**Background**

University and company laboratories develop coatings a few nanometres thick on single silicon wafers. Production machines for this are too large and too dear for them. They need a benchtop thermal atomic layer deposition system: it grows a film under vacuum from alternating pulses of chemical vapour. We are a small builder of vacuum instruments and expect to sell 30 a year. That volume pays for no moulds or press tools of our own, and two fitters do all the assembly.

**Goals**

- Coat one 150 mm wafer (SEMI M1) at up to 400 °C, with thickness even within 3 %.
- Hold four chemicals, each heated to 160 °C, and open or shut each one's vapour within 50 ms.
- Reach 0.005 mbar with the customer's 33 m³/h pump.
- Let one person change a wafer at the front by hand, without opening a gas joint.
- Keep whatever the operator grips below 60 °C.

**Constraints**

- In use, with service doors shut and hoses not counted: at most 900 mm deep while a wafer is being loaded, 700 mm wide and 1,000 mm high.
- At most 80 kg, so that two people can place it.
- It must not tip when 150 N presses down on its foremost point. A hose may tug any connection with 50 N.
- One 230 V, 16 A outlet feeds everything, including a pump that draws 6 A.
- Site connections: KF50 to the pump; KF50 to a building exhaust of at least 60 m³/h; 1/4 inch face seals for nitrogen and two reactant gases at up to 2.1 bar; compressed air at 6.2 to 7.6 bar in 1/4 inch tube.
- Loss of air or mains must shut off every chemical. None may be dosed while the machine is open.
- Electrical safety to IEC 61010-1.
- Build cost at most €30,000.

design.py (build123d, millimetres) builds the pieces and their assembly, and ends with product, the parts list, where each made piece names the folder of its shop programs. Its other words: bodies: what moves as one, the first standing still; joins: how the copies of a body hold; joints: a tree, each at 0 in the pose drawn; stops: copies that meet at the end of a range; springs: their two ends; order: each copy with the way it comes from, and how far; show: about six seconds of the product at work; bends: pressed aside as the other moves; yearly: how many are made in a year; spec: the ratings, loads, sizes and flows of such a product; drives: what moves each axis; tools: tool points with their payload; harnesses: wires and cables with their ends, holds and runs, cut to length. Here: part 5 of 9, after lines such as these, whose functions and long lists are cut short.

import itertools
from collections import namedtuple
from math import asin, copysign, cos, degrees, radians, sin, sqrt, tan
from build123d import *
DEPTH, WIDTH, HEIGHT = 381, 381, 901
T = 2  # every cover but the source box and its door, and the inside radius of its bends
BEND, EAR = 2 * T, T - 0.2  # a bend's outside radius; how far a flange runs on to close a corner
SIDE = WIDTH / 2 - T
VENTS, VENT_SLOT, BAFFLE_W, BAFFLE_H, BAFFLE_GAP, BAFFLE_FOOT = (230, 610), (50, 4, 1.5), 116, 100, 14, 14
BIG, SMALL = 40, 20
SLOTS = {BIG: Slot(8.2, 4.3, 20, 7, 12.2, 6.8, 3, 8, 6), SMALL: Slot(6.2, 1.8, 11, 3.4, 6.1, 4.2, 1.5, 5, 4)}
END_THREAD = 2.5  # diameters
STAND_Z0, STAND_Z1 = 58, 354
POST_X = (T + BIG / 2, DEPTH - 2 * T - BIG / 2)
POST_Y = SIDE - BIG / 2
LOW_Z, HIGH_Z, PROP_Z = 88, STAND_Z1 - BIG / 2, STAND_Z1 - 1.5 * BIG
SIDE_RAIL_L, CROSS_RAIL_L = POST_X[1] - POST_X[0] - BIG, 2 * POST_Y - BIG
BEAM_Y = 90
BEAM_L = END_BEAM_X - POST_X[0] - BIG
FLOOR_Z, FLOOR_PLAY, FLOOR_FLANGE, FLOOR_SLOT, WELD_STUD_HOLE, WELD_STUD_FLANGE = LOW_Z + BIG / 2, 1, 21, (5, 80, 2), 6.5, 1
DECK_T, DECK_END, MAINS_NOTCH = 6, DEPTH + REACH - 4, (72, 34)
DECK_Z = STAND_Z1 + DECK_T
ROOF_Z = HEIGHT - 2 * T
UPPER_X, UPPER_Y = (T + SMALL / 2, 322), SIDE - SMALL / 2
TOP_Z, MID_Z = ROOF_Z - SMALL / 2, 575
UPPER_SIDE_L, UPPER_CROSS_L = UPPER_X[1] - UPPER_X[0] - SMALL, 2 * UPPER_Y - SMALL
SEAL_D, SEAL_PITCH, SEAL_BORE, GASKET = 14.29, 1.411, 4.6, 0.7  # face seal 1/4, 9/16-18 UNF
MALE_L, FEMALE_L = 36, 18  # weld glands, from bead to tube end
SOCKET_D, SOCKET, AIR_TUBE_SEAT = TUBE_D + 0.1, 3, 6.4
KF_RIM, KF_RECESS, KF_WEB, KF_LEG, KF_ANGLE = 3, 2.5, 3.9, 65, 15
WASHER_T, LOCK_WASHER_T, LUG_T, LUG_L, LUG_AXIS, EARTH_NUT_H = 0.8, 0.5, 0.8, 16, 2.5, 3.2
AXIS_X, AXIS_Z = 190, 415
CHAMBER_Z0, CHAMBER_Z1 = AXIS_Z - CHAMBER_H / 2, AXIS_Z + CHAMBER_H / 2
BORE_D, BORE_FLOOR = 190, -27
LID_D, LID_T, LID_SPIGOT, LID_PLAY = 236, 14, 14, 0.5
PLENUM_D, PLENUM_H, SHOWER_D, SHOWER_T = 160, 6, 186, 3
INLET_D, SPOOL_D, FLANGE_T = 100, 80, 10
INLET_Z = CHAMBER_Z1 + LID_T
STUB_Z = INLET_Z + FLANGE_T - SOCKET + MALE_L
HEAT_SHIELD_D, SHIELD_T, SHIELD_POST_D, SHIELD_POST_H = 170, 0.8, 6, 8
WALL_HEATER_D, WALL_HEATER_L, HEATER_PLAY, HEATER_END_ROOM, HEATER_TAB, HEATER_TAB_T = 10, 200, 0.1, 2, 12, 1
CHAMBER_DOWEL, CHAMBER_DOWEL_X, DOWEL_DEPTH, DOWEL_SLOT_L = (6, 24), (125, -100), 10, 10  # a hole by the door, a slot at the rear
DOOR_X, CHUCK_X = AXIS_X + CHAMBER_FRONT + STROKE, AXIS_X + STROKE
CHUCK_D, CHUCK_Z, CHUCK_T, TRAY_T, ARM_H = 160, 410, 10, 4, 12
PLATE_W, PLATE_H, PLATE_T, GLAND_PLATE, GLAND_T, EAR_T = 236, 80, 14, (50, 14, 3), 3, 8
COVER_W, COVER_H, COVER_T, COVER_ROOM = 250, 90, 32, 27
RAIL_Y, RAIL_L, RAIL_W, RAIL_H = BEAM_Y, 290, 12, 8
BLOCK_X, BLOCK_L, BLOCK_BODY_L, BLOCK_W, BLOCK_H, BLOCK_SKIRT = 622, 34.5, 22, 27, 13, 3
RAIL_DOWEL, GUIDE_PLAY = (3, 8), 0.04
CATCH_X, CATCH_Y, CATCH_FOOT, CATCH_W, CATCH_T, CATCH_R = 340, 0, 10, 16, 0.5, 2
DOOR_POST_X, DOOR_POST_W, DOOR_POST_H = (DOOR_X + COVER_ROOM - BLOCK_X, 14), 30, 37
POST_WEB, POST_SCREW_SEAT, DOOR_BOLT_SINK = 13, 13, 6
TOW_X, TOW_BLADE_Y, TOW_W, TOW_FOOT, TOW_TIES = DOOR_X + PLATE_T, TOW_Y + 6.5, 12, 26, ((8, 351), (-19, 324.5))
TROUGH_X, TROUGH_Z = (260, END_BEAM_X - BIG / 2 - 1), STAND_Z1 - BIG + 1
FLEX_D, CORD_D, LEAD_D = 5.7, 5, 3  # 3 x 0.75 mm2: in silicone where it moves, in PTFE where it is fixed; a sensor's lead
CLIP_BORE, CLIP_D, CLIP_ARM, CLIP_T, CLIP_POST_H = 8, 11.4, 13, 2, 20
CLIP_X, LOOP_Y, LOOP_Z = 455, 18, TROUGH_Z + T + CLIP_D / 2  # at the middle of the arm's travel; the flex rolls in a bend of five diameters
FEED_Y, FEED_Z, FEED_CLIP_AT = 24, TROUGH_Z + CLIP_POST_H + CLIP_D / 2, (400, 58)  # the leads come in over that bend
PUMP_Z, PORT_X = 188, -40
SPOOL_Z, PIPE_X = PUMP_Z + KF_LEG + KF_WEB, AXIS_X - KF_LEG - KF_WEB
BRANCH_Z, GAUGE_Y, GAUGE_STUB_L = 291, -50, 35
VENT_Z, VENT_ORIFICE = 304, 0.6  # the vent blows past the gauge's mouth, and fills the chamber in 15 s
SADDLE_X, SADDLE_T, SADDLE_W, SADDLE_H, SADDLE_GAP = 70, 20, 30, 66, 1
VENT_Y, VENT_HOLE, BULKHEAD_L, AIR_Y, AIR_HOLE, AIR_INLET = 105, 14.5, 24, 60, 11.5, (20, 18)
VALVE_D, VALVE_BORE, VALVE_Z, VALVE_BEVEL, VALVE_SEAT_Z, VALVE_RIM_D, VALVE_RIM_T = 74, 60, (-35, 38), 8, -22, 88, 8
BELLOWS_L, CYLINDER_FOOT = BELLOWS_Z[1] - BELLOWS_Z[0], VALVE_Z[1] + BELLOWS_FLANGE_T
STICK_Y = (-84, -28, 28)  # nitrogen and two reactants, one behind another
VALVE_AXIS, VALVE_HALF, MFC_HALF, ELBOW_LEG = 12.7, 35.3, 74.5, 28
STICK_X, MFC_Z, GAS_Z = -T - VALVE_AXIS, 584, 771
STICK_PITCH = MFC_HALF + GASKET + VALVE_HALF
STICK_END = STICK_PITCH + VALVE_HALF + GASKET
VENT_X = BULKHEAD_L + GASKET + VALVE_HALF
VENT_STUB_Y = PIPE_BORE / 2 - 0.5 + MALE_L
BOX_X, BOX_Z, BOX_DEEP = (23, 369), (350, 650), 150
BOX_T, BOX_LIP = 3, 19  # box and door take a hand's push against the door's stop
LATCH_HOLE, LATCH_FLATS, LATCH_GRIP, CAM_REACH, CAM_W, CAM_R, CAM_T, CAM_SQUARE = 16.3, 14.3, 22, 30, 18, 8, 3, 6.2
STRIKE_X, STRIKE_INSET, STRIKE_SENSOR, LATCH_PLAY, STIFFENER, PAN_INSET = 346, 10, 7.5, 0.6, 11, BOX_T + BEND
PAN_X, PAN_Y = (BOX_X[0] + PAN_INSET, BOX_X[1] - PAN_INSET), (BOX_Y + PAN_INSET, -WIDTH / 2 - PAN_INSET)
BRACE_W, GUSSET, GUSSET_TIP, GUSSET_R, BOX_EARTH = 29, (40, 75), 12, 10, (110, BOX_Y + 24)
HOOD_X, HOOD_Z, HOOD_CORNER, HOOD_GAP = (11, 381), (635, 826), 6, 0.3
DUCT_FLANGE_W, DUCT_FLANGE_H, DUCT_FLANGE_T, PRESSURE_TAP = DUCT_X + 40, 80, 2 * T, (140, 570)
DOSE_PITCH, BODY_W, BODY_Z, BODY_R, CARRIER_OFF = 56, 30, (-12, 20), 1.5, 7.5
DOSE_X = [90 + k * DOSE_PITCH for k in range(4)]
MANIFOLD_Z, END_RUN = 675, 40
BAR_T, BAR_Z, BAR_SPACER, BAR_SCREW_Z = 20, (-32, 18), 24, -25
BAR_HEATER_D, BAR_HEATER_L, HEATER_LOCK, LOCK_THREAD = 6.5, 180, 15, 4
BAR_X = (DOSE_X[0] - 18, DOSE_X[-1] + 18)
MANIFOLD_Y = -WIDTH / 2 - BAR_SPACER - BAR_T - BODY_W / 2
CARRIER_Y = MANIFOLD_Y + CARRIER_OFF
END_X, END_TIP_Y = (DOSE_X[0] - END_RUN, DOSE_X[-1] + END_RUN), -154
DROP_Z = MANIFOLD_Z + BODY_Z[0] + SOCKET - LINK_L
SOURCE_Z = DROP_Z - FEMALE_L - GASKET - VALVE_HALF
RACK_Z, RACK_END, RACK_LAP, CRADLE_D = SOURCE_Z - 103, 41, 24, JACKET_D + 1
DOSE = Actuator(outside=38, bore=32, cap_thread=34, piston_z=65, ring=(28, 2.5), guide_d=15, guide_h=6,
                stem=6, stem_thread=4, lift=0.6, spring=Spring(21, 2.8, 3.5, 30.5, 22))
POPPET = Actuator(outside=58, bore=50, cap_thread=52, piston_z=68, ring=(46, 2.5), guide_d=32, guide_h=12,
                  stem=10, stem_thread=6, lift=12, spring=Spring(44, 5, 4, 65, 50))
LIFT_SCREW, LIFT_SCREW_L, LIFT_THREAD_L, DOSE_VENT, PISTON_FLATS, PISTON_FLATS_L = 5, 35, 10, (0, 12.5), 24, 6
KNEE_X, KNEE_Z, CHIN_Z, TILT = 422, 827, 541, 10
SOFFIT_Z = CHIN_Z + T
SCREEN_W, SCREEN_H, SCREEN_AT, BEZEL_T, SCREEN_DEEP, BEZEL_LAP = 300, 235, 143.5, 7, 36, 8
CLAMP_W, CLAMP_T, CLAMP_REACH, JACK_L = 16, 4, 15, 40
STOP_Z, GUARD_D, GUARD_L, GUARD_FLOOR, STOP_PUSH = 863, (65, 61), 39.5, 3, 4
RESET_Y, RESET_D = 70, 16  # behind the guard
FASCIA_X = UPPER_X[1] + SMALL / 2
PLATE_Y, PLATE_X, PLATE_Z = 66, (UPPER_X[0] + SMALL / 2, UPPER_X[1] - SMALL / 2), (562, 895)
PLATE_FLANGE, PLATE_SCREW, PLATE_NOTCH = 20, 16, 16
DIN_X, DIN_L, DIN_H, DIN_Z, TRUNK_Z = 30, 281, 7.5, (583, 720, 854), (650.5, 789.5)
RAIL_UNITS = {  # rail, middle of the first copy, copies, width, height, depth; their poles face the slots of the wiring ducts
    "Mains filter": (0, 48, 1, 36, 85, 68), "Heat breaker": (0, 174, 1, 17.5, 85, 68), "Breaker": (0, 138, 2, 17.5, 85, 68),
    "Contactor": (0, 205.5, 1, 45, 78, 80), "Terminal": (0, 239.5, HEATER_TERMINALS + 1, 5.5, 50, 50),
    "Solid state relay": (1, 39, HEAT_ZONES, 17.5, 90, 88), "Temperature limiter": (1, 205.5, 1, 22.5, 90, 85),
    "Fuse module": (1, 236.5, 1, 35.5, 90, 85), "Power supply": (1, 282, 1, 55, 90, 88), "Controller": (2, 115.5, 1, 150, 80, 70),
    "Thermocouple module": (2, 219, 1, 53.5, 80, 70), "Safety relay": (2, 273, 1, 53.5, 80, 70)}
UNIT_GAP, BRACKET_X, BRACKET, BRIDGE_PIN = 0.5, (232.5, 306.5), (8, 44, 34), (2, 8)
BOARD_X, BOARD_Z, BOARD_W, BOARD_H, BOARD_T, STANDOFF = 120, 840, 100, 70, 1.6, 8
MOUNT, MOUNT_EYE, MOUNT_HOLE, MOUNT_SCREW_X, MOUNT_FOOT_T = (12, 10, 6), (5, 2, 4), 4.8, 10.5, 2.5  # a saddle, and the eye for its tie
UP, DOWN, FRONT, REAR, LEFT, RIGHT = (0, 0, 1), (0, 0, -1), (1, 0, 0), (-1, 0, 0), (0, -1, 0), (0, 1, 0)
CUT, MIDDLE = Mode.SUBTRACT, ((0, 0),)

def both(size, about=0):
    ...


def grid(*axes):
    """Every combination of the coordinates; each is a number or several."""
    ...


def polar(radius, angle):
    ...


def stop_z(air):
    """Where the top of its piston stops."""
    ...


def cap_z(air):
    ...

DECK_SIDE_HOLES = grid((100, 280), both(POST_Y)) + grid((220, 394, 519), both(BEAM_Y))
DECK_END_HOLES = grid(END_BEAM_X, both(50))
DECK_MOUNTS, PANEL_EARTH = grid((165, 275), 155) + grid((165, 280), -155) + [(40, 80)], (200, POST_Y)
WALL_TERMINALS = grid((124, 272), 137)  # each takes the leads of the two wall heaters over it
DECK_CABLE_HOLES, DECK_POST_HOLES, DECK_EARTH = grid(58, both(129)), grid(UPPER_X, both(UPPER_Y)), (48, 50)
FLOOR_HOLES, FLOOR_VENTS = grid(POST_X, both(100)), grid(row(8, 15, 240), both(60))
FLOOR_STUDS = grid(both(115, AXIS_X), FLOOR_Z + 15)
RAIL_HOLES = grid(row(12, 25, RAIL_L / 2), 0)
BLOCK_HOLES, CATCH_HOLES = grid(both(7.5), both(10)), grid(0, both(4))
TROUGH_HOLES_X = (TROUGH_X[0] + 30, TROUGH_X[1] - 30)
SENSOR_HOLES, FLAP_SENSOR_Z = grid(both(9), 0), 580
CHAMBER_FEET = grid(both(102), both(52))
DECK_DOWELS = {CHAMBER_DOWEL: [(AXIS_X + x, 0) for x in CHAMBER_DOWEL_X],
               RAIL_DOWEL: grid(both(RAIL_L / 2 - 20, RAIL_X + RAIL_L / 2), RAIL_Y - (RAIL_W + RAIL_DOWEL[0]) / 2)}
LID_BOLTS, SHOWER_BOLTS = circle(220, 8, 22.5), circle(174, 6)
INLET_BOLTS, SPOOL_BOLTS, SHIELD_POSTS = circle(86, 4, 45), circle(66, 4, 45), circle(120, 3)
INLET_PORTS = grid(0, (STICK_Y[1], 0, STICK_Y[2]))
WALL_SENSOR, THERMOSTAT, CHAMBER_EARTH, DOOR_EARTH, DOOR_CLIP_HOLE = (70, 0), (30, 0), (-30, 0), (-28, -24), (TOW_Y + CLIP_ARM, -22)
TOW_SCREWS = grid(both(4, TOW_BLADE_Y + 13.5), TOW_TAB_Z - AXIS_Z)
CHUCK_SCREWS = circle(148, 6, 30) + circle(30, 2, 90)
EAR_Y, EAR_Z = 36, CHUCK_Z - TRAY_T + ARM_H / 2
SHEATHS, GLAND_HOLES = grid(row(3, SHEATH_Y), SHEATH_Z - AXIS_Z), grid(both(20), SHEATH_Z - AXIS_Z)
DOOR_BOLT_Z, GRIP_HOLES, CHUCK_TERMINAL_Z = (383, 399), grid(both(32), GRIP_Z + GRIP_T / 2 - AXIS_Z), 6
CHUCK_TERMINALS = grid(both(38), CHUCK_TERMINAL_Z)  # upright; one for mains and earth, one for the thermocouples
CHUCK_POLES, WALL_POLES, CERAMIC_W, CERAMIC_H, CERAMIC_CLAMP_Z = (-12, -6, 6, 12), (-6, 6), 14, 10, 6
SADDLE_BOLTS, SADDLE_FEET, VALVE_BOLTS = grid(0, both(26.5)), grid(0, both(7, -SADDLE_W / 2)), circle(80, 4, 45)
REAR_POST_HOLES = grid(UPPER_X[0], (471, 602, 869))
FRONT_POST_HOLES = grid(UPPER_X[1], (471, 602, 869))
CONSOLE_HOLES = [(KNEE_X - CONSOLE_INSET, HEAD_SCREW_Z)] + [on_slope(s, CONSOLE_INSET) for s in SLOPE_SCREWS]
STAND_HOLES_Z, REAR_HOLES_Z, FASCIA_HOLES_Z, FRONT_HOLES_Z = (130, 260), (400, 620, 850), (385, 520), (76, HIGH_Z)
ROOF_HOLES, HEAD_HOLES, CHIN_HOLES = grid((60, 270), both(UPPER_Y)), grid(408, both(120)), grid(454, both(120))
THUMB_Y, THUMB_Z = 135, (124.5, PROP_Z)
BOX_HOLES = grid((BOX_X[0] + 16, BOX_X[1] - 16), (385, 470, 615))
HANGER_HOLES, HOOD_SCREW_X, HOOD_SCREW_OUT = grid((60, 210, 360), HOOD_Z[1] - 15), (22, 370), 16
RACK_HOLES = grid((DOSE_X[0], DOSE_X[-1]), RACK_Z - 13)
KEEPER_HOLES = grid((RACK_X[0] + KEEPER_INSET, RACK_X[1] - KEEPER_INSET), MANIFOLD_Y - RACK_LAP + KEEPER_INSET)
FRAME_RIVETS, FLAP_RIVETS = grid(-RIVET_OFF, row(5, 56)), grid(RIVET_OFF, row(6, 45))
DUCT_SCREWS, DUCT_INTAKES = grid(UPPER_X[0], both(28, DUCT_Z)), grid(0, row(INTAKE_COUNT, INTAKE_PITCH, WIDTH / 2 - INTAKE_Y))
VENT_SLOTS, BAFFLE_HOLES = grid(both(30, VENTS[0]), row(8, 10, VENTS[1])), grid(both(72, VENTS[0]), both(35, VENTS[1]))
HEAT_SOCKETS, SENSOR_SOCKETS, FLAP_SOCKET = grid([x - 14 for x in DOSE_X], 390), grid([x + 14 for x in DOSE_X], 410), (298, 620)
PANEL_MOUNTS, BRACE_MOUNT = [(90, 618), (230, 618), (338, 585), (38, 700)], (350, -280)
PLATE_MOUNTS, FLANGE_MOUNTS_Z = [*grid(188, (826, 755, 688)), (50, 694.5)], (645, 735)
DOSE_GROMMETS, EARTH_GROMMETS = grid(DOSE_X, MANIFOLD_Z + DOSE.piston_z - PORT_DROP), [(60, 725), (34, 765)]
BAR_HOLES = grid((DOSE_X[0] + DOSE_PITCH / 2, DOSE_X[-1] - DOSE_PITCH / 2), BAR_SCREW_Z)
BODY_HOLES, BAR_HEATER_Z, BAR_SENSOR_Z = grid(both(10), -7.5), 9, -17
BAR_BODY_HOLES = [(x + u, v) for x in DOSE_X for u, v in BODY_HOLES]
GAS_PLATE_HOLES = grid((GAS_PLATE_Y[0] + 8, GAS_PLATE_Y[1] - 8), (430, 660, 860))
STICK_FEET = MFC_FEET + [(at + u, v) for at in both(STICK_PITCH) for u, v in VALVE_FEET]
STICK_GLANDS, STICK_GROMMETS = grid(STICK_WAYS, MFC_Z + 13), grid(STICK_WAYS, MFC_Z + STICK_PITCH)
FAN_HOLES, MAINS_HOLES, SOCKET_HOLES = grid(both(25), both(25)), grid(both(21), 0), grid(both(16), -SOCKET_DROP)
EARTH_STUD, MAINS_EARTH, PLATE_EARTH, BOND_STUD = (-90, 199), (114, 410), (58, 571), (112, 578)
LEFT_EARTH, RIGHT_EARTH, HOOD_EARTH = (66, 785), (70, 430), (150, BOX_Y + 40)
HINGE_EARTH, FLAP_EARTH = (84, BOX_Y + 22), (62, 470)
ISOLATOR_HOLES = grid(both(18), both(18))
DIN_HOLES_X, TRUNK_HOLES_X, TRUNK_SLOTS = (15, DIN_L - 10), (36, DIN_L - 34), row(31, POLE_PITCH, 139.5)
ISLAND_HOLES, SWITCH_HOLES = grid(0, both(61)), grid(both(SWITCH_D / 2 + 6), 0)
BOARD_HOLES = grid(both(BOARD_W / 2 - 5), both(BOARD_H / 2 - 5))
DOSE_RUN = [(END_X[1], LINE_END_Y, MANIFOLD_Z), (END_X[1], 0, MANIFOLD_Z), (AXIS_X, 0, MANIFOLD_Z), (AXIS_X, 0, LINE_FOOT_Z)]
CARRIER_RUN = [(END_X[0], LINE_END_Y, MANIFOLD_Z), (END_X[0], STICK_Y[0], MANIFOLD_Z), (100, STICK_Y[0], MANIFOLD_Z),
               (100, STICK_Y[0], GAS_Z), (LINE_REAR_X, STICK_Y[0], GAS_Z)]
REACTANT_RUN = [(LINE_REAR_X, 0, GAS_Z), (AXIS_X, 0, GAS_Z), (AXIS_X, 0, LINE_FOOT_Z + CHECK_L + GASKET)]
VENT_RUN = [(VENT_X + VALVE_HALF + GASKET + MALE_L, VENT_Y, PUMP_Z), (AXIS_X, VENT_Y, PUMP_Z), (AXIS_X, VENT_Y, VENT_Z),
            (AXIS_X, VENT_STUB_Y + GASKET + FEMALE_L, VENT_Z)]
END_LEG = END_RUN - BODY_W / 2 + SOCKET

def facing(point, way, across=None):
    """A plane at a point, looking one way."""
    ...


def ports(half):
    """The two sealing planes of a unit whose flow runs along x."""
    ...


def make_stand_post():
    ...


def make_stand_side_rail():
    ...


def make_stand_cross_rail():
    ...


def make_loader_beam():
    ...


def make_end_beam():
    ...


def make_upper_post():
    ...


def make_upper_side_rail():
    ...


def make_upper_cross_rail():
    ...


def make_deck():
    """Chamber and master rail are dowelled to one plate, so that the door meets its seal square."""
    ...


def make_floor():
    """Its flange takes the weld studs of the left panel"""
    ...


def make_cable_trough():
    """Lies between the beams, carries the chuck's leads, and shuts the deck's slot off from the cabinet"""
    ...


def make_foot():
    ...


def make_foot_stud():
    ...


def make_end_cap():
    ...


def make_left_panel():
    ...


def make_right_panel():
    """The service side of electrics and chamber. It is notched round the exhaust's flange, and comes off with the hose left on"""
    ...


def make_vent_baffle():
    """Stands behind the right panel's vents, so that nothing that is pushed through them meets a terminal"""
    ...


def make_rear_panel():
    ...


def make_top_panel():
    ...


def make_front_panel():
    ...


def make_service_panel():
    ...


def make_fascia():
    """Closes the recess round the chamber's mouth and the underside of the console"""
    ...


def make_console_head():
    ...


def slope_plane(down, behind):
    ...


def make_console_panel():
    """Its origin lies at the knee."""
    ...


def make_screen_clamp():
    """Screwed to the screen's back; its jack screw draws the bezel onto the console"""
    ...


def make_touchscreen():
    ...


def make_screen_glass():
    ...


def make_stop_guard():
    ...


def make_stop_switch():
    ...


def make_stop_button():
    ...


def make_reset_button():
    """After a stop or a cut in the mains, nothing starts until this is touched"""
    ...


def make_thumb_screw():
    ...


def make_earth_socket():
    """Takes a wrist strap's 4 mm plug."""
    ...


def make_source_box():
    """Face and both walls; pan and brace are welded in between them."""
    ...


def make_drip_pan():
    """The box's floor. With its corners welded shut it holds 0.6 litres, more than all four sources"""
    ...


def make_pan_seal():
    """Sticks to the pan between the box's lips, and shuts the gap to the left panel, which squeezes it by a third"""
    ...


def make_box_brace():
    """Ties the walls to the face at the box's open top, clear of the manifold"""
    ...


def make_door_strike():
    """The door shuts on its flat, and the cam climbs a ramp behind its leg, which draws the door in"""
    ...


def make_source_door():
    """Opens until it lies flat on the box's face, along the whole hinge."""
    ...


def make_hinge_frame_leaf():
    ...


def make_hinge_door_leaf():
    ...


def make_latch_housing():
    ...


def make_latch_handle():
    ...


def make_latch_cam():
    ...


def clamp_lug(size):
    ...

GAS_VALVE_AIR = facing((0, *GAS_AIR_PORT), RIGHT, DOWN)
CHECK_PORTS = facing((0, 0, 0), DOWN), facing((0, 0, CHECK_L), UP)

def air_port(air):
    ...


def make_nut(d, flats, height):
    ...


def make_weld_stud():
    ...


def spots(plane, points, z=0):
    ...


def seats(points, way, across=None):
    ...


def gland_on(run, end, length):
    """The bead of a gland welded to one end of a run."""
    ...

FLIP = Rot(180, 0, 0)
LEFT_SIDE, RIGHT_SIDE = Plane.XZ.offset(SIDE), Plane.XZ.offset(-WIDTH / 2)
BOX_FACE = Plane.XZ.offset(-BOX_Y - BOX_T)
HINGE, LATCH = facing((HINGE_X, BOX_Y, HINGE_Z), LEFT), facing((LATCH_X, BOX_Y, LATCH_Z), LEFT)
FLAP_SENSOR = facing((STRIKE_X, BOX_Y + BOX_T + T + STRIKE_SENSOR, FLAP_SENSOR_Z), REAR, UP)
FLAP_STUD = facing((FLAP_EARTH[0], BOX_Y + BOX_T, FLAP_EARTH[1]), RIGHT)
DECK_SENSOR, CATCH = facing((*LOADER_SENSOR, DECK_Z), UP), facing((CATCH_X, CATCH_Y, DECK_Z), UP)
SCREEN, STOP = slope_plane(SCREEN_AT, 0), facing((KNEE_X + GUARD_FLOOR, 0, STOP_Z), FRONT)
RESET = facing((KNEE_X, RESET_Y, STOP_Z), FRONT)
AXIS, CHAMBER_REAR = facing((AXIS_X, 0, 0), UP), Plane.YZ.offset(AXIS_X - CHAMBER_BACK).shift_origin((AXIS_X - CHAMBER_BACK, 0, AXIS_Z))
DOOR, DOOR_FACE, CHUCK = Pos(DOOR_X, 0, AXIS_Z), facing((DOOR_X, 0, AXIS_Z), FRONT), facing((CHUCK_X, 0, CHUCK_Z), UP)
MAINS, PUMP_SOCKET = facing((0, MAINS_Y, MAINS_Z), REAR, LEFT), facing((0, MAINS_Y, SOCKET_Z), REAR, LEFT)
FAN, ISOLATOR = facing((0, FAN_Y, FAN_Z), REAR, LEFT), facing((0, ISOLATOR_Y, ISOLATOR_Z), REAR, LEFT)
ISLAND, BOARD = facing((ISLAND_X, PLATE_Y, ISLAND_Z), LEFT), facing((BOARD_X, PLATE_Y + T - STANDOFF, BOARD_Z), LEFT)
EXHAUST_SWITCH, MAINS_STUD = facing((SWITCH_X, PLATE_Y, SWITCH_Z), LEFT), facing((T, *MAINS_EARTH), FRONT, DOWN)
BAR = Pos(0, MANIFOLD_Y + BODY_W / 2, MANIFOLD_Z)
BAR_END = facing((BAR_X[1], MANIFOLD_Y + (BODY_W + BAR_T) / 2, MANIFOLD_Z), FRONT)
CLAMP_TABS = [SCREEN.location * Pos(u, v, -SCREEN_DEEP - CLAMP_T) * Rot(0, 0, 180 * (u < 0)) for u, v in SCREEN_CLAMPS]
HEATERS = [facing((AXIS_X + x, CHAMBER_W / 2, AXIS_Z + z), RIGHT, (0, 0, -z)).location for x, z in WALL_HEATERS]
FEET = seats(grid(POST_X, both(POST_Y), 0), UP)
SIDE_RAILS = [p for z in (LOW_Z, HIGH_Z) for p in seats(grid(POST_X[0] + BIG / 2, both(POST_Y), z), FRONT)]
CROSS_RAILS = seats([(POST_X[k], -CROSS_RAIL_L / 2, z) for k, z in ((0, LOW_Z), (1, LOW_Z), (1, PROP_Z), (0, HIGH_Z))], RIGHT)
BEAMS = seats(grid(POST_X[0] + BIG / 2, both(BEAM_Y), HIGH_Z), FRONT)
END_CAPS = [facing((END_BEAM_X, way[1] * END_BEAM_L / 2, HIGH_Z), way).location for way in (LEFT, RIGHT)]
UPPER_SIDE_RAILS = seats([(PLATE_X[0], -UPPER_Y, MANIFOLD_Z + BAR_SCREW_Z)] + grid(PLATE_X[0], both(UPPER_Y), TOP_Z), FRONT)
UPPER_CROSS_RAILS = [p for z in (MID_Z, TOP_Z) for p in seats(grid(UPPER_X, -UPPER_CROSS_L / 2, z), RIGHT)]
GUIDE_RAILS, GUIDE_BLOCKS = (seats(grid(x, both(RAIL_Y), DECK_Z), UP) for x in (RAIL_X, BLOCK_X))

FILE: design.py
PUMP_VALVE = facing((AXIS_X, 0, PUMP_Z), FRONT, UP)
VALVE_PORTS = seats([(AXIS_X, 0, PUMP_Z + KF_LEG)], UP) + seats([(AXIS_X - KF_LEG, 0, PUMP_Z)], REAR)
KF40_JOINTS = [facing((AXIS_X, 0, SPOOL_Z - KF_WEB / 2), UP).location, facing((PIPE_X + KF_WEB / 2, 0, PUMP_Z), FRONT).location]
KF16_JOINT = facing((AXIS_X, GAUGE_Y - KF_WEB / 2, BRANCH_Z), RIGHT).location
KF40_HALVES = [joint * Rot(0, 0, turn) for joint in KF40_JOINTS for turn in (0, 180)]
KF16_HALVES = [KF16_JOINT * Rot(0, 0, turn) for turn in (0, 180)]
STICKS = seats(grid(STICK_X, STICK_Y, MFC_Z), REAR, UP)
VENT_VALVE = Pos(VENT_X, VENT_Y, PUMP_Z)
GAS_VALVES = [stick * Pos(STICK_PITCH, 0, 0) for stick in STICKS] + [VENT_VALVE]
INLET_VALVES = [stick * Pos(-STICK_PITCH, 0, 0) for stick in STICKS]
INLET_ELBOWS = [stick * Pos(-STICK_END - ELBOW_LEG, 0, 0) for stick in STICKS]
DOSE_VALVES = seats(grid(DOSE_X, MANIFOLD_Y, MANIFOLD_Z), UP)
# 1-4 on the dose valves, 5 on the pump valve, 6 the pressure tap in the source box's wall
AIR_FITTINGS = [*[valve * air_port(DOSE).location for valve in DOSE_VALVES], PUMP_VALVE.location * air_port(POPPET).location,
                LEFT_SIDE.location * Pos(*PRESSURE_TAP) * FLIP]
AIR_ELBOWS = [valve * GAS_VALVE_AIR.location * Rot(0, 0, turn) for valve, turn in zip(GAS_VALVES, (0, 0, 0, 180))]
SOURCES = seats(grid(DOSE_X, MANIFOLD_Y, SOURCE_Z), LEFT, UP)
LINKS = (seats(grid([x + BODY_W / 2 - SOCKET for x in DOSE_X[:-1]], CARRIER_Y, MANIFOLD_Z), FRONT)
         + seats(grid(DOSE_X, MANIFOLD_Y, DROP_Z), UP))
END_TUBES = [Pos(END_X[0] + END_LEG, CARRIER_Y, MANIFOLD_Z) * Rot(0, 180, 0), Pos(END_X[1] - END_LEG, CARRIER_Y, MANIFOLD_Z)]
# 1-3 on the lid, 4-5 on the manifold, 6 on the spool, 7 on the vent line
MALE_GLANDS = (spots(AXIS, INLET_PORTS, STUB_Z) + seats(grid(END_X, END_TIP_Y, MANIFOLD_Z) + [(AXIS_X, VENT_STUB_Y, VENT_Z)], RIGHT)
               + [gland_on(VENT_RUN, 0, MALE_L)])
# 1-4 over the sources, 5-6 dose line, 7-8 carrier line, 9-12 reactant lines, 13 vent line
FEMALE_GLANDS = (seats(grid(DOSE_X, MANIFOLD_Y, DROP_Z - FEMALE_L), DOWN)
                 + [gland_on(run, end, FEMALE_L) for run in (DOSE_RUN, CARRIER_RUN) for end in (0, 1)]
                 + [Pos(0, y, 0) * gland_on(REACTANT_RUN, end, FEMALE_L) for y in STICK_Y[1:] for end in (0, 1)]
                 + [gland_on(VENT_RUN, 1, FEMALE_L)])
CHECK_VALVES = spots(AXIS, INLET_PORTS[::2], STUB_Z + GASKET)
# One on each female bead: 1-13 the glands, 14-19 the inlet valves, 20-21 the check valves, 22-28 the gas valves.
# The last bead, the vent valve's outlet, takes the gasket with the orifice.
*GASKETS, VENT_OUTLET = [*FEMALE_GLANDS, *[valve * port.location for valve in INLET_VALVES for port in ports(VALVE_HALF)],
                         *[valve * CHECK_PORTS[0].location for valve in CHECK_VALVES],
                         *[valve * port.location for valve in GAS_VALVES for port in ports(VALVE_HALF)]]
DIN_RAILS, TRUNKS = (seats(grid(DIN_X, PLATE_Y + T, z), RIGHT) for z in (DIN_Z, TRUNK_Z))
GEAR = {name: seats([(x + k * (width + UNIT_GAP), PLATE_Y + T + DIN_H, DIN_Z[rail]) for k in range(count)], RIGHT)
        for name, (rail, x, count, width, _, _) in RAIL_UNITS.items()}
TUBE_GROMMETS = spots(LEFT_SIDE, DOSE_GROMMETS + EARTH_GROMMETS) + spots(Plane.YZ, STICK_GROMMETS, -T)
CLIP, TOW_ARM = facing((CLIP_X, LOOP_Y + CLIP_ARM, TROUGH_Z + T), UP, REAR), facing((TOW_X, TOW_BLADE_Y, 0), LEFT)
FEED_CLIP = facing((FEED_CLIP_AT[0], FEED_CLIP_AT[1] - CLIP_ARM, TROUGH_Z + CLIP_POST_H), UP)
DOOR_CLIP = facing(DOOR_FACE.from_local_coords((*DOOR_CLIP_HOLE, PLATE_T)), FRONT, UP)
HEAT_OUTLETS, SENSOR_INLETS, (FLAP_INLET,) = (spots(LEFT_SIDE, holes, T) for holes in (HEAT_SOCKETS, SENSOR_SOCKETS, [FLAP_SOCKET]))
CABLE_GLANDS, PANEL_NUT = seats([(-T, y, z) for y, z in STICK_GLANDS], REAR), Pos(0, 0, -T) * FLIP

Tie = namedtuple("Tie", "mount host place bundle")
FRAME_MOUNT, STAND_MOUNT, PUSH_MOUNT, SCREW_MOUNT = "Frame tie mount", "Stand tie mount", "Push tie mount", "Screw tie mount"


def ties(name, mount, host, points, way, along, *bundles):
    """Tie points on a face that looks one way, each with the diameter of its bundle."""
    return {f"{name} {k}": Tie(mount, host, place, d) for k, (place, d) in enumerate(zip(seats(points, way, along), bundles), 1)}


POST_FACE_Y, FLANGE_Y = UPPER_Y - SMALL / 2, PLATE_Y + T - PLATE_SCREW
TIES = {
    # Mains: along the deck, up the front posts and under the front cross rail
    **ties("right deck", SCREW_MOUNT, "Deck-1", [(*p, DECK_Z) for p in DECK_MOUNTS[:2]], UP, FRONT, 11, 11),
    **ties("right post", FRAME_MOUNT, "Upper post-4", grid(UPPER_X[1], POST_FACE_Y, (415, 495)), LEFT, UP, 11, 12),
    **ties("left deck", SCREW_MOUNT, "Deck-1", [(*p, DECK_Z) for p in DECK_MOUNTS[2:4]], UP, FRONT, 6, 8),
    **ties("left post", FRAME_MOUNT, "Upper post-3", grid(UPPER_X[1], -POST_FACE_Y, (420, 510)), RIGHT, UP, 8, 8),
    **ties("under rail", FRAME_MOUNT, "Upper cross rail-2", grid(UPPER_X[1], (-110, 45), MID_Z - SMALL / 2), DOWN, RIGHT, 8.5, 9),
    **ties("chuck cord", STAND_MOUNT, "Stand side rail-4", grid((258, 122), POST_Y, STAND_Z1 - BIG), DOWN, FRONT, 6, 6),
    **ties("loader cord", STAND_MOUNT, "Loader beam-2", [(258, BEAM_Y, STAND_Z1 - BIG)], DOWN, FRONT, 6),
    **ties("jacket cord", STAND_MOUNT, "Loader beam-2", [(108, BEAM_Y, STAND_Z1 - BIG)], DOWN, FRONT, CORD_D),
    **ties("bar heater", PUSH_MOUNT, "Left panel-1", [(x, -WIDTH / 2, z) for x, z in PANEL_MOUNTS[2:3]], LEFT, UP, 4),
    # Signals from the source box: over the front cross rail and up the plate's front flange
    **ties("sensor post", FRAME_MOUNT, "Upper post-3", grid(PLATE_X[1], -UPPER_Y, (465, 555)), REAR, UP, 6, 6),
    **ties("over rail", FRAME_MOUNT, "Upper cross rail-2", grid(UPPER_X[1], (-110, -10), MID_Z + SMALL / 2), UP, RIGHT, 7.5, 8),
    **ties("front flange", PUSH_MOUNT, "Electrics plate-1", grid(PLATE_X[1] - T, FLANGE_Y, FLANGE_MOUNTS_Z), REAR, UP, 8, 8),
    **ties("cut-out", PUSH_MOUNT, "Left panel-1", [(x, -WIDTH / 2, z) for x, z in PANEL_MOUNTS[:2]], LEFT, FRONT, 3, 3),
    **ties("brace", PUSH_MOUNT, "Box brace-1", [(*BRACE_MOUNT, BOX_Z[1] - T)], DOWN, RIGHT, LEAD_D),
    # Signals from service bay and chamber: along the rear cross rail and up the plate's rear flange
    **ties("chuck lead", STAND_MOUNT, "Loader beam-1", grid((200, 100), BIG / 2 - BEAM_Y, HIGH_Z), RIGHT, FRONT, 4, 5),
    **ties("rear deck", SCREW_MOUNT, "Deck-1", [(*p, DECK_Z) for p in DECK_MOUNTS[4:]], UP, FRONT, LEAD_D),
    **ties("rear rail", FRAME_MOUNT, "Upper cross rail-1", grid(PLATE_X[0], (-85, -5), MID_Z), FRONT, RIGHT, 6.5, 8.5),
    **ties("rear flange", PUSH_MOUNT, "Electrics plate-1", [(PLATE_X[0] + T, FLANGE_Y, FLANGE_MOUNTS_Z[0])], FRONT, UP, 11),
    # Valve board, switches and console
    **ties("plate", PUSH_MOUNT, "Electrics plate-1", [(x, PLATE_Y, z) for x, z in PLATE_MOUNTS[:3]], LEFT, UP, 7, 6, 6),
    **ties("console", FRAME_MOUNT, "Upper cross rail-4", grid(UPPER_X[1], (35, 95), ROOF_Z - SMALL), DOWN, RIGHT, 6, 7),
    **ties("link", FRAME_MOUNT, "Upper post-4", [(UPPER_X[1], POST_FACE_Y, 815)], LEFT, UP, 4),
    # Earth and air
    **ties("box bond", PUSH_MOUNT, "Left panel-1", [(x, -WIDTH / 2, z) for x, z in PANEL_MOUNTS[3:]], LEFT, UP, 3),
    **ties("bond post", FRAME_MOUNT, "Upper post-1", grid(UPPER_X[0], -POST_FACE_Y, (700, 620)), RIGHT, UP, 5, 5),
    **ties("bond rail", FRAME_MOUNT, "Upper cross rail-1", grid(UPPER_X[0], (-110, 0), MID_Z - SMALL / 2), DOWN, RIGHT, 5, 5),
    **ties("stick tube", PUSH_MOUNT, "Electrics plate-1", [(x, PLATE_Y, z) for x, z in PLATE_MOUNTS[3:]], LEFT, FRONT, 4),
    **ties("air rail", FRAME_MOUNT, "Upper side rail-1", grid((160, 105), -POST_FACE_Y, MANIFOLD_Z + BAR_SCREW_Z), RIGHT, FRONT, 10, 10),
    **ties("air post", FRAME_MOUNT, "Upper post-1", grid(PLATE_X[0], -UPPER_Y, (555, 460)), FRONT, UP, 10, 10),
    **ties("pump tube", STAND_MOUNT, "Loader beam-1", grid((130, 225), -BEAM_Y - BIG / 2, HIGH_Z), LEFT, FRONT, 4, 4),
    **ties("air main", STAND_MOUNT, "Stand cross rail-4", grid(POST_X[0], (-60, 35), STAND_Z1 - BIG), DOWN, RIGHT, 10, 10),
}


def mounts(kind):
    return [tie.place for tie in TIES.values() if tie.mount == kind]


# ======== Fastenings: each set has a name, a standard part and its places

def end_screws(name, size, rails, length):
    """A button head at each end of a rail slides down the slot of its post and is drawn against the lips."""
    lip, d = SLOTS[size].lip, SLOTS[size].screw
    ends = Pos(0, 0, -lip) * FLIP, Pos(0, 0, length + lip)
    return {name: (f"Button screw M{d}x{int(END_THREAD * d)}", [rail * end for rail in rails for end in ends])}


def into_slots(name, size, d, length, faces, grip=T, head="Button"):
    return {name + " nuts": (f"Slot nut {size} M{d}", faces),
            name: (f"{head} screw M{d}x{length}", [p * Pos(0, 0, grip) for p in faces])}


def into_clinch_nuts(name, d, length, faces, grip=T, head="Button"):
    return {name + " nuts": (f"Clinch nut M{d}", [p * Pos(0, 0, -T) * FLIP for p in faces]),
            name: (f"{head} screw M{d}x{length}", [p * Pos(0, 0, grip) for p in faces])}


def earth_stack(name, face, *lugs):
    """On a stud: a toothed washer, a lug at each angle, and a nut."""
    seat = face.location * Pos(0, 0, LOCK_WASHER_T)
    return {name + " washer": ("Lock washer M4", [face.location]),
            **{f"{name} lug {k + 1}": ("Earth lug M4", [seat * Pos(0, 0, k * LUG_T) * Rot(0, 0, turn)]) for k, turn in enumerate(lugs)},
            name + " nut": ("Nut M4", [seat * Pos(0, 0, len(lugs) * LUG_T)])}


def earth_point(name, face, *lugs):
    """A stud pressed into a sheet, where the paint is masked."""
    return {name + " stud": ("Stud M4x12", spots(face, MIDDLE, -T)), **earth_stack(name, face, *lugs)}


def earth_screw(name, face):
    """Bonds the frame, or a heated block that stands on plastic or moves, by a screw that holds nothing else."""
    return {name + " washer": ("Lock washer M4", [face.location]), name + " lug": ("Earth lug M4", spots(face, MIDDLE, LOCK_WASHER_T)),
            name: ("Button screw M4x8", spots(face, MIDDLE, LOCK_WASHER_T + LUG_T))}


def flipped(places):
    return [p * FLIP for p in places]


def on_side(points, way):
    return seats([(x, way[1] * SIDE, z) for x, z in points], way, UP)


def on_level(points, z, across=FRONT):
    return seats([(x, y, z) for x, y in points], UP, across)


FASTENINGS = {
    **end_screws("side rails", BIG, SIDE_RAILS, SIDE_RAIL_L),
    **end_screws("cross rails", BIG, CROSS_RAILS, CROSS_RAIL_L),
    **end_screws("beams", BIG, BEAMS, BEAM_L),
    **end_screws("upper side rails", SMALL, UPPER_SIDE_RAILS, UPPER_SIDE_L),

    **end_screws("upper cross rails", SMALL, UPPER_CROSS_RAILS, UPPER_CROSS_L),
    "foot washers": ("Washer M12", [foot * Pos(0, 0, STAND_Z0) * FLIP for foot in FEET]),
    "feet": ("Nut M12", [foot * Pos(0, 0, STAND_Z0 - 2.5) * FLIP for foot in FEET]),
    **into_slots("floor", BIG, 4, 10, on_level(FLOOR_HOLES, FLOOR_Z, RIGHT)),
    **into_slots("deck", BIG, 6, 16, on_level(DECK_SIDE_HOLES, STAND_Z1) + on_level(DECK_END_HOLES, STAND_Z1, RIGHT), DECK_T, "Countersunk"),
    "chamber dowels": ("Dowel 6x24", on_level(DECK_DOWELS[CHAMBER_DOWEL], STAND_Z1)),
    "rail dowels": ("Dowel 3x8", on_level(DECK_DOWELS[RAIL_DOWEL], STAND_Z1)),
    "upper posts": ("Countersunk screw M5x16", seats(grid(UPPER_X, both(UPPER_Y), STAND_Z1), DOWN)),
    **into_slots("trough", BIG, 4, 10, [p for way in (LEFT, RIGHT)
                                        for p in seats(grid(TROUGH_HOLES_X, way[1] * (BIG / 2 - BEAM_Y), HIGH_Z), way)]),
    "clip stud": ("Stud M4x12", spots(CLIP, MIDDLE, -T)),
    "clip nut": ("Nut M4", spots(CLIP, MIDDLE, CLIP_T)),
    "clip post": ("Standoff M4x20", spots(FEED_CLIP, MIDDLE, -CLIP_POST_H)),
    "feed clip": ("Button screw M4x8", spots(FEED_CLIP, MIDDLE, CLIP_T)),

    "chamber": ("Cap screw M6x30", flipped(spots(AXIS, CHAMBER_FEET, STAND_Z1))),
    "lid": ("Cap screw M6x25", spots(AXIS, LID_BOLTS, INLET_Z)),
    "inlet flange": ("Cap screw M5x20", spots(AXIS, INLET_BOLTS, INLET_Z + FLANGE_T)),
    "spool": ("Cap screw M5x20", flipped(spots(AXIS, SPOOL_BOLTS, DECK_Z))),
    "showerhead": ("Vented screw M3x8", flipped(spots(AXIS, SHOWER_BOLTS, CHAMBER_Z1 - LID_SPIGOT - SHOWER_T))),
    "heat shield": ("Vented screw M3x16", spots(AXIS, SHIELD_POSTS, AXIS_Z + BORE_FLOOR + SHIELD_POST_H + SHIELD_T)),
    "wall heaters": ("Button screw M4x8", [heater * Pos(HEATER_TAB, 0, HEATER_TAB_T) for heater in HEATERS]),

    "guide rails": ("Cap screw M3x8", [rail * Pos(x, y, 3.5) for rail in GUIDE_RAILS for x, y in RAIL_HOLES]),
    "loader sensor": ("Countersunk screw M3x12", spots(DECK_SENSOR, SENSOR_HOLES, 7)),
    "catch": ("Button screw M3x6", spots(CATCH, CATCH_HOLES, CATCH_T)),
    "door posts": ("Cap screw M3x16", [p * Pos(x, y, BLOCK_H + POST_SCREW_SEAT) for p in GUIDE_BLOCKS for x, y in BLOCK_HOLES]),
    "door": ("Cap screw M5x40", seats(grid(BLOCK_X + DOOR_POST_X[1] - DOOR_BOLT_SINK, both(RAIL_Y), DOOR_BOLT_Z), FRONT)),
    "grip": ("Button screw M4x16", flipped(spots(DOOR_FACE, GRIP_HOLES, COVER_ROOM))),
    "gland plate": ("Cap screw M3x8", spots(DOOR_FACE, GLAND_HOLES, PLATE_T + GLAND_T)),
    "chuck terminal": ("Button screw M3x16", spots(DOOR_FACE, CHUCK_TERMINALS, PLATE_T + CERAMIC_H)),
    "tow arm": ("Button screw M3x8", spots(DOOR_FACE, TOW_SCREWS, PLATE_T + T)),
    "heater terminals": ("Button screw M3x16", on_level(WALL_TERMINALS, DECK_Z + CERAMIC_H)),
    "door clip": ("Button screw M4x8", spots(DOOR_CLIP, MIDDLE, CLIP_T)),
    "tray": ("Vented screw M5x16", seats(grid(DOOR_X - EAR_T, both(EAR_Y), EAR_Z), REAR)),
    "chuck": ("Vented countersunk screw M3x8", flipped(spots(CHUCK, CHUCK_SCREWS, -TRAY_T))),

    "pump valve": ("Cap screw M4x20", spots(PUMP_VALVE, VALVE_BOLTS, CYLINDER_FOOT + VALVE_RIM_T)),
    "saddle": ("Button screw M5x12", seats([(SADDLE_X, y, FLOOR_Z) for _, y in SADDLE_FEET], DOWN)),
    "saddle cap": ("Cap screw M5x40", seats([(SADDLE_X, -SADDLE_W, PUMP_Z + z) for _, z in SADDLE_BOLTS], LEFT)),
    "clamps": ("Cap screw M4x16", [half * facing((clamp_lug(size), 8, 0), RIGHT).location
                                   for size, halves in ((40, KF40_HALVES), (16, KF16_HALVES)) for half in halves]),

    "dose bodies": ("Cap screw M4x25", [BAR * p for p in seats([(x, BAR_T, z) for x, z in BAR_BODY_HOLES], RIGHT)]),
    "lift nuts": ("Nut M5", [valve * Pos(0, 0, cap_z(DOSE)) for valve in DOSE_VALVES]),
    "lift screws": ("Hex screw M5x35", [valve * Pos(0, 0, stop_z(DOSE) + LIFT_SCREW_L) for valve in DOSE_VALVES]),
    "manifold heater": ("Set screw M4x6", [BAR * Pos(BAR_X[1] - HEATER_LOCK, BAR_T / 2, BAR_HEATER_Z + BAR_HEATER_D / 2 + 6)]),
    **into_slots("heater bar", SMALL, 4, 50, spots(LEFT_SIDE, [(x, MANIFOLD_Z + z) for x, z in BAR_HOLES]), T + BAR_SPACER + BAR_T, "Cap"),
    "sticks": ("Button screw M4x8", [stick * Pos(u, v, STICK_X) * FLIP for stick in STICKS for u, v in STICK_FEET]),
    **into_clinch_nuts("gas plate", 3, 6, flipped(spots(Plane.YZ, GAS_PLATE_HOLES))),

    **into_slots("left panel", SMALL, 3, 6, on_side(REAR_POST_HOLES, LEFT)),
    "left stud nuts": ("Flange nut M4", flipped(spots(LEFT_SIDE, FLOOR_STUDS, -T))),
    **into_slots("right panel top", SMALL, 3, 6, on_side(REAR_POST_HOLES + FRONT_POST_HOLES, RIGHT)),
    **into_slots("right panel foot", BIG, 4, 10, on_side(grid(POST_X, STAND_HOLES_Z), RIGHT)),
    **into_slots("rear panel top", SMALL, 3, 6, seats(grid(T, both(UPPER_Y), REAR_HOLES_Z), REAR, UP)),
    **into_slots("rear panel foot", BIG, 4, 10, seats(grid(T, both(POST_Y), STAND_HOLES_Z), REAR, UP)),
    **into_slots("top panel", SMALL, 3, 6, on_level(ROOF_HOLES, ROOF_Z)),
    **into_slots("fascia", SMALL, 3, 6, seats(grid(FASCIA_X, both(UPPER_Y), FASCIA_HOLES_Z), FRONT, UP)),
    **into_slots("front panel", BIG, 4, 10, seats(grid(DEPTH - 2 * T, both(POST_Y), FRONT_HOLES_Z[0])
                                                  + [(DEPTH - 2 * T, POST_Y, HIGH_Z)], FRONT, UP)),
    "earth socket nuts": ("Slot nut 40 M4", seats([(DEPTH - 2 * T, -POST_Y, HIGH_Z)], FRONT, UP)),
    "upper thumb nuts": ("Slot nut 40 M4", seats(grid(DEPTH - 2 * T, both(THUMB_Y), THUMB_Z[1]), FRONT)),
    "lower thumb nuts": ("Clinch nut M4", seats(grid(DEPTH - 2 * T, both(THUMB_Y), THUMB_Z[0]), REAR)),
    **into_clinch_nuts("head left", 3, 6, on_side(CONSOLE_HOLES[:1], LEFT)),
    **into_clinch_nuts("head right", 3, 6, on_side(CONSOLE_HOLES[:1], RIGHT)),
    **into_clinch_nuts("head top", 3, 6, on_level(HEAD_HOLES, ROOF_Z)),
    **into_clinch_nuts("console left", 3, 6, on_side(CONSOLE_HOLES[1:], LEFT)),
    **into_clinch_nuts("console right", 3, 6, on_side(CONSOLE_HOLES[1:], RIGHT)),
    **into_clinch_nuts("console chin", 3, 6, flipped(on_level(CHIN_HOLES, SOFFIT_Z + T))),
    "screen clamps": ("Button screw M4x10", flipped(CLAMP_TABS)),
    "screen jacks": ("Hex screw M4x40", flipped([tab * Pos(CLAMP_REACH, 0, CLAMP_T + SCREEN_DEEP - T - JACK_L) for tab in CLAMP_TABS])),

    **into_clinch_nuts("source box", 4, 8, spots(LEFT_SIDE, BOX_HOLES, T), BOX_T),
    **into_clinch_nuts("hanger", 4, 8, spots(LEFT_SIDE, HANGER_HOLES, T)),
    **into_clinch_nuts("rack", 4, 8, spots(LEFT_SIDE, RACK_HOLES, T)),
    **into_clinch_nuts("hood", 4, 8, on_level(grid(HOOD_SCREW_X, -WIDTH / 2 - HOOD_SCREW_OUT), HOOD_Z[1] - T), head="Cap"),
    "keeper nuts": ("Clinch nut M4", flipped(on_level(KEEPER_HOLES, RACK_Z - T))),
    **into_slots("exhaust", SMALL, 4, 8, on_side(DUCT_SCREWS, RIGHT), DUCT_FLANGE_T),
    "pressure tap nut": ("Clinch nut M5", spots(LEFT_SIDE, [PRESSURE_TAP], T)),
    **into_clinch_nuts("baffle", 3, 6, on_side(BAFFLE_HOLES, RIGHT)),
    "frame rivets": ("Rivet", spots(HINGE, FRAME_RIVETS)),
    "door rivets": ("Rivet", spots(HINGE, FLAP_RIVETS)),
    "cam washer": ("Washer M4", flipped(spots(LATCH, MIDDLE, -LATCH_GRIP - CAM_T))),
    "cam lock": ("Lock washer M4", flipped(spots(LATCH, MIDDLE, -LATCH_GRIP - CAM_T - WASHER_T))),
    "cam": ("Button screw M4x10", flipped(spots(LATCH, MIDDLE, -LATCH_GRIP - CAM_T - WASHER_T - LOCK_WASHER_T))),
    **into_clinch_nuts("door sensor", 3, 12, spots(FLAP_SENSOR, SENSOR_HOLES), 7, "Countersunk"),

    **into_slots("electrics", SMALL, 4, 6, [p for x, way in zip(PLATE_X, (FRONT, REAR))
                                            for p in seats(grid(x, PLATE_Y + T - PLATE_SCREW, (MID_Z, TOP_Z)), way)]),
    **into_clinch_nuts("DIN rails", 4, 6, [p * Pos(x, 0, 0) for places, holes in ((DIN_RAILS, DIN_HOLES_X), (TRUNKS, TRUNK_HOLES_X))
                                           for p in places for x in holes], 1),
    **into_clinch_nuts("pilots", 4, 20, spots(ISLAND, ISLAND_HOLES), 14, "Cap"),
    **into_clinch_nuts("exhaust switch", 3, 6, spots(EXHAUST_SWITCH, SWITCH_HOLES)),
    "standoffs": ("Standoff M3x8", spots(BOARD, BOARD_HOLES, -STANDOFF)),
    "board": ("Button screw M3x6", spots(BOARD, BOARD_HOLES, BOARD_T)),
    # The supply's earth lies lowest on its stud, under a nut of its own
    "mains earth stud": ("Stud M4x16", spots(MAINS_STUD, MIDDLE, -T)),
    **earth_stack("mains earth", MAINS_STUD, 0),
    **earth_stack("mains bonds", MAINS_STUD.offset(LOCK_WASHER_T + LUG_T + EARTH_NUT_H), 180, 225, 270),
    **earth_point("plate earth", facing((PLATE_EARTH[0], PLATE_Y, PLATE_EARTH[1]), LEFT, DOWN), 0),
    **earth_point("bonds", facing((BOND_STUD[0], PLATE_Y, BOND_STUD[1]), LEFT, UP), 75, 115, 155),
    **earth_point("box earth", facing((*BOX_EARTH, BOX_Z[1]), UP, REAR), 0),
    **earth_point("hinge earth", facing((*HINGE_EARTH, BOX_Z[1] - T), DOWN, REAR), 0),
    **earth_point("left earth", facing((LEFT_EARTH[0], -WIDTH / 2, LEFT_EARTH[1]), LEFT, REAR), 0, 180, 90),
    **earth_point("right earth", facing((RIGHT_EARTH[0], SIDE, RIGHT_EARTH[1]), LEFT, FRONT), 0),
    **earth_point("hood earth", facing((*HOOD_EARTH, HOOD_Z[1] - T), DOWN), 0),
    **earth_stack("flap earth", FLAP_STUD.offset(WELD_STUD_FLANGE), 270),
    **earth_point("rear earth", facing((0, *EARTH_STUD), REAR)),
    **earth_screw("deck earth", facing((*DECK_EARTH, DECK_Z), UP, REAR)),
    **earth_screw("panel earth", facing((*PANEL_EARTH, DECK_Z), UP)),
    "deck mounts": ("Button screw M4x8", [place * Pos(MOUNT_SCREW_X, 0, MOUNT_FOOT_T) for place in mounts(SCREW_MOUNT)]),
    **earth_screw("chamber earth", facing(CHAMBER_REAR.from_local_coords(CHAMBER_EARTH), REAR, UP)),
    **earth_screw("door earth", facing(DOOR_FACE.from_local_coords((*DOOR_EARTH, PLATE_T)), FRONT, (0, *polar(1, -20)))),
    **earth_screw("manifold earth", facing((BAR_X[0], BAR_END.origin.Y, MANIFOLD_Z + BAR_HEATER_Z), REAR, UP)),
    **into_clinch_nuts("mains inlet", 3, 8, spots(MAINS, MAINS_HOLES), 2.5),
    **into_clinch_nuts("isolator", 3, 6, spots(ISOLATOR, ISOLATOR_HOLES)),
    "pump socket": ("Button screw M3x8", flipped(spots(PUMP_SOCKET, SOCKET_HOLES, -T))),
    "fan": ("Countersunk screw M4x16", spots(FAN, FAN_HOLES, 3)),
}


def copies(piece, places, shift=Pos()):
    return [place * shift * piece for place in places]


def fasteners(name, piece):
    return copies(piece, [p for kind, places in FASTENINGS.values() if kind == name for p in places])


if __name__ == "__main__":
    assembly = Compound(children=[
        *copies(make_stand_post(), FEET, Pos(0, 0, STAND_Z0)),  # Stand post
        *copies(make_stand_side_rail(), SIDE_RAILS),  # Stand side rail
        *copies(make_stand_cross_rail(), CROSS_RAILS),  # Stand cross rail
        *copies(make_loader_beam(), BEAMS),  # Loader beam
        END_CAPS[0] * FLIP * make_end_beam(),  # End beam-1
        *copies(make_end_cap(), END_CAPS),  # End cap
        *copies(make_foot(), FEET),  # Foot
        *copies(make_foot_stud(), FEET),  # Foot stud
        Pos(0, 0, FLOOR_Z) * make_floor(),  # Floor-1
        Pos(0, 0, STAND_Z1) * make_deck(),  # Deck-1
        Pos(TROUGH_X[0], 0, TROUGH_Z) * make_cable_trough(),  # Cable trough-1
        *copies(make_upper_post(), seats(grid(UPPER_X, both(UPPER_Y), DECK_Z), UP)),  # Upper post
        *copies(make_upper_side_rail(), UPPER_SIDE_RAILS),  # Upper side rail
        *copies(make_upper_cross_rail(), UPPER_CROSS_RAILS),  # Upper cross rail

        LEFT_SIDE.location * make_left_panel(),  # Left panel-1
        *copies(make_weld_stud(), flipped(spots(LEFT_SIDE, FLOOR_STUDS)) + [FLAP_STUD.location]),  # Weld stud
        RIGHT_SIDE.location * make_right_panel(),  # Right panel-1
        RIGHT_SIDE.offset(T + BAFFLE_GAP).location * make_vent_baffle(),  # Vent baffle-1
        Plane.YZ.location * make_rear_panel(),  # Rear panel-1
        Pos(0, 0, ROOF_Z) * make_top_panel(),  # Top panel-1
        Plane.YZ.offset(DEPTH - 2 * T).location * make_front_panel(),  # Front panel-1
        Plane.YZ.offset(DEPTH - T).location * make_service_panel(),  # Service panel-1
        *copies(make_thumb_screw(), seats(grid(DEPTH, both(THUMB_Y), THUMB_Z), FRONT) + on_level(KEEPER_HOLES, RACK_Z + T)),  # Thumb screw
        facing((DEPTH - T, -POST_Y, HIGH_Z), FRONT).location * make_earth_socket(),  # Earth socket-1
        Plane.YZ.offset(FASCIA_X).location * make_fascia(),  # Fascia-1
        Plane.YZ.offset(KNEE_X - T).location * make_console_head(),  # Console head-1
        slope_plane(0, T).location * make_console_panel(),  # Console panel-1
        SCREEN.location * make_touchscreen(),  # Touchscreen-1
        SCREEN.location * make_screen_glass(),  # Screen glass-1
        *copies(make_screen_clamp(), CLAMP_TABS),  # Screen clamp
        STOP.offset(-GUARD_FLOOR).location * make_stop_guard(),  # Stop guard-1
        STOP.location * make_stop_switch(),  # Stop switch-1
        STOP.location * make_stop_button(),  # Stop button-1
        STOP.offset(-GUARD_FLOOR - T).location * FLIP * make_nut(22, 27, 5),  # Stop switch nut-1
        RESET.location * make_reset_button(),  # Reset button-1
        RESET.offset(-T).location * FLIP * make_nut(RESET_D, 19, 4),  # Reset button nut-1

        BOX_FACE.location * make_source_box(),  # Source box-1
        Pos(0, 0, BOX_Z[0]) * make_drip_pan(),  # Drip pan-1
        Pos(0, PAN_Y[1] + BEND, BOX_Z[0] + BEND + STIFFENER) * make_pan_seal(),  # Pan seal-1
        Pos(0, 0, BOX_Z[1] - T) * make_box_brace(),  # Box brace-1
        BOX_FACE.offset(-T).location * make_door_strike(),  # Door strike-1
        BOX_FACE.location * make_source_door(),  # Source door-1
        HINGE.location * make_hinge_frame_leaf(),  # Hinge frame leaf-1
        HINGE.location * make_hinge_door_leaf(),  # Hinge door leaf-1
        LATCH.location * make_latch_housing(),  # Latch housing-1
        LATCH.location * make_latch_handle(),  # Latch handle-1
        LATCH.offset(-BOX_T).location * FLIP * make_nut(16, 20, 4),  # Latch nut-1
        LATCH.offset(-LATCH_GRIP - CAM_T).location * make_latch_cam(),  # Latch cam-1
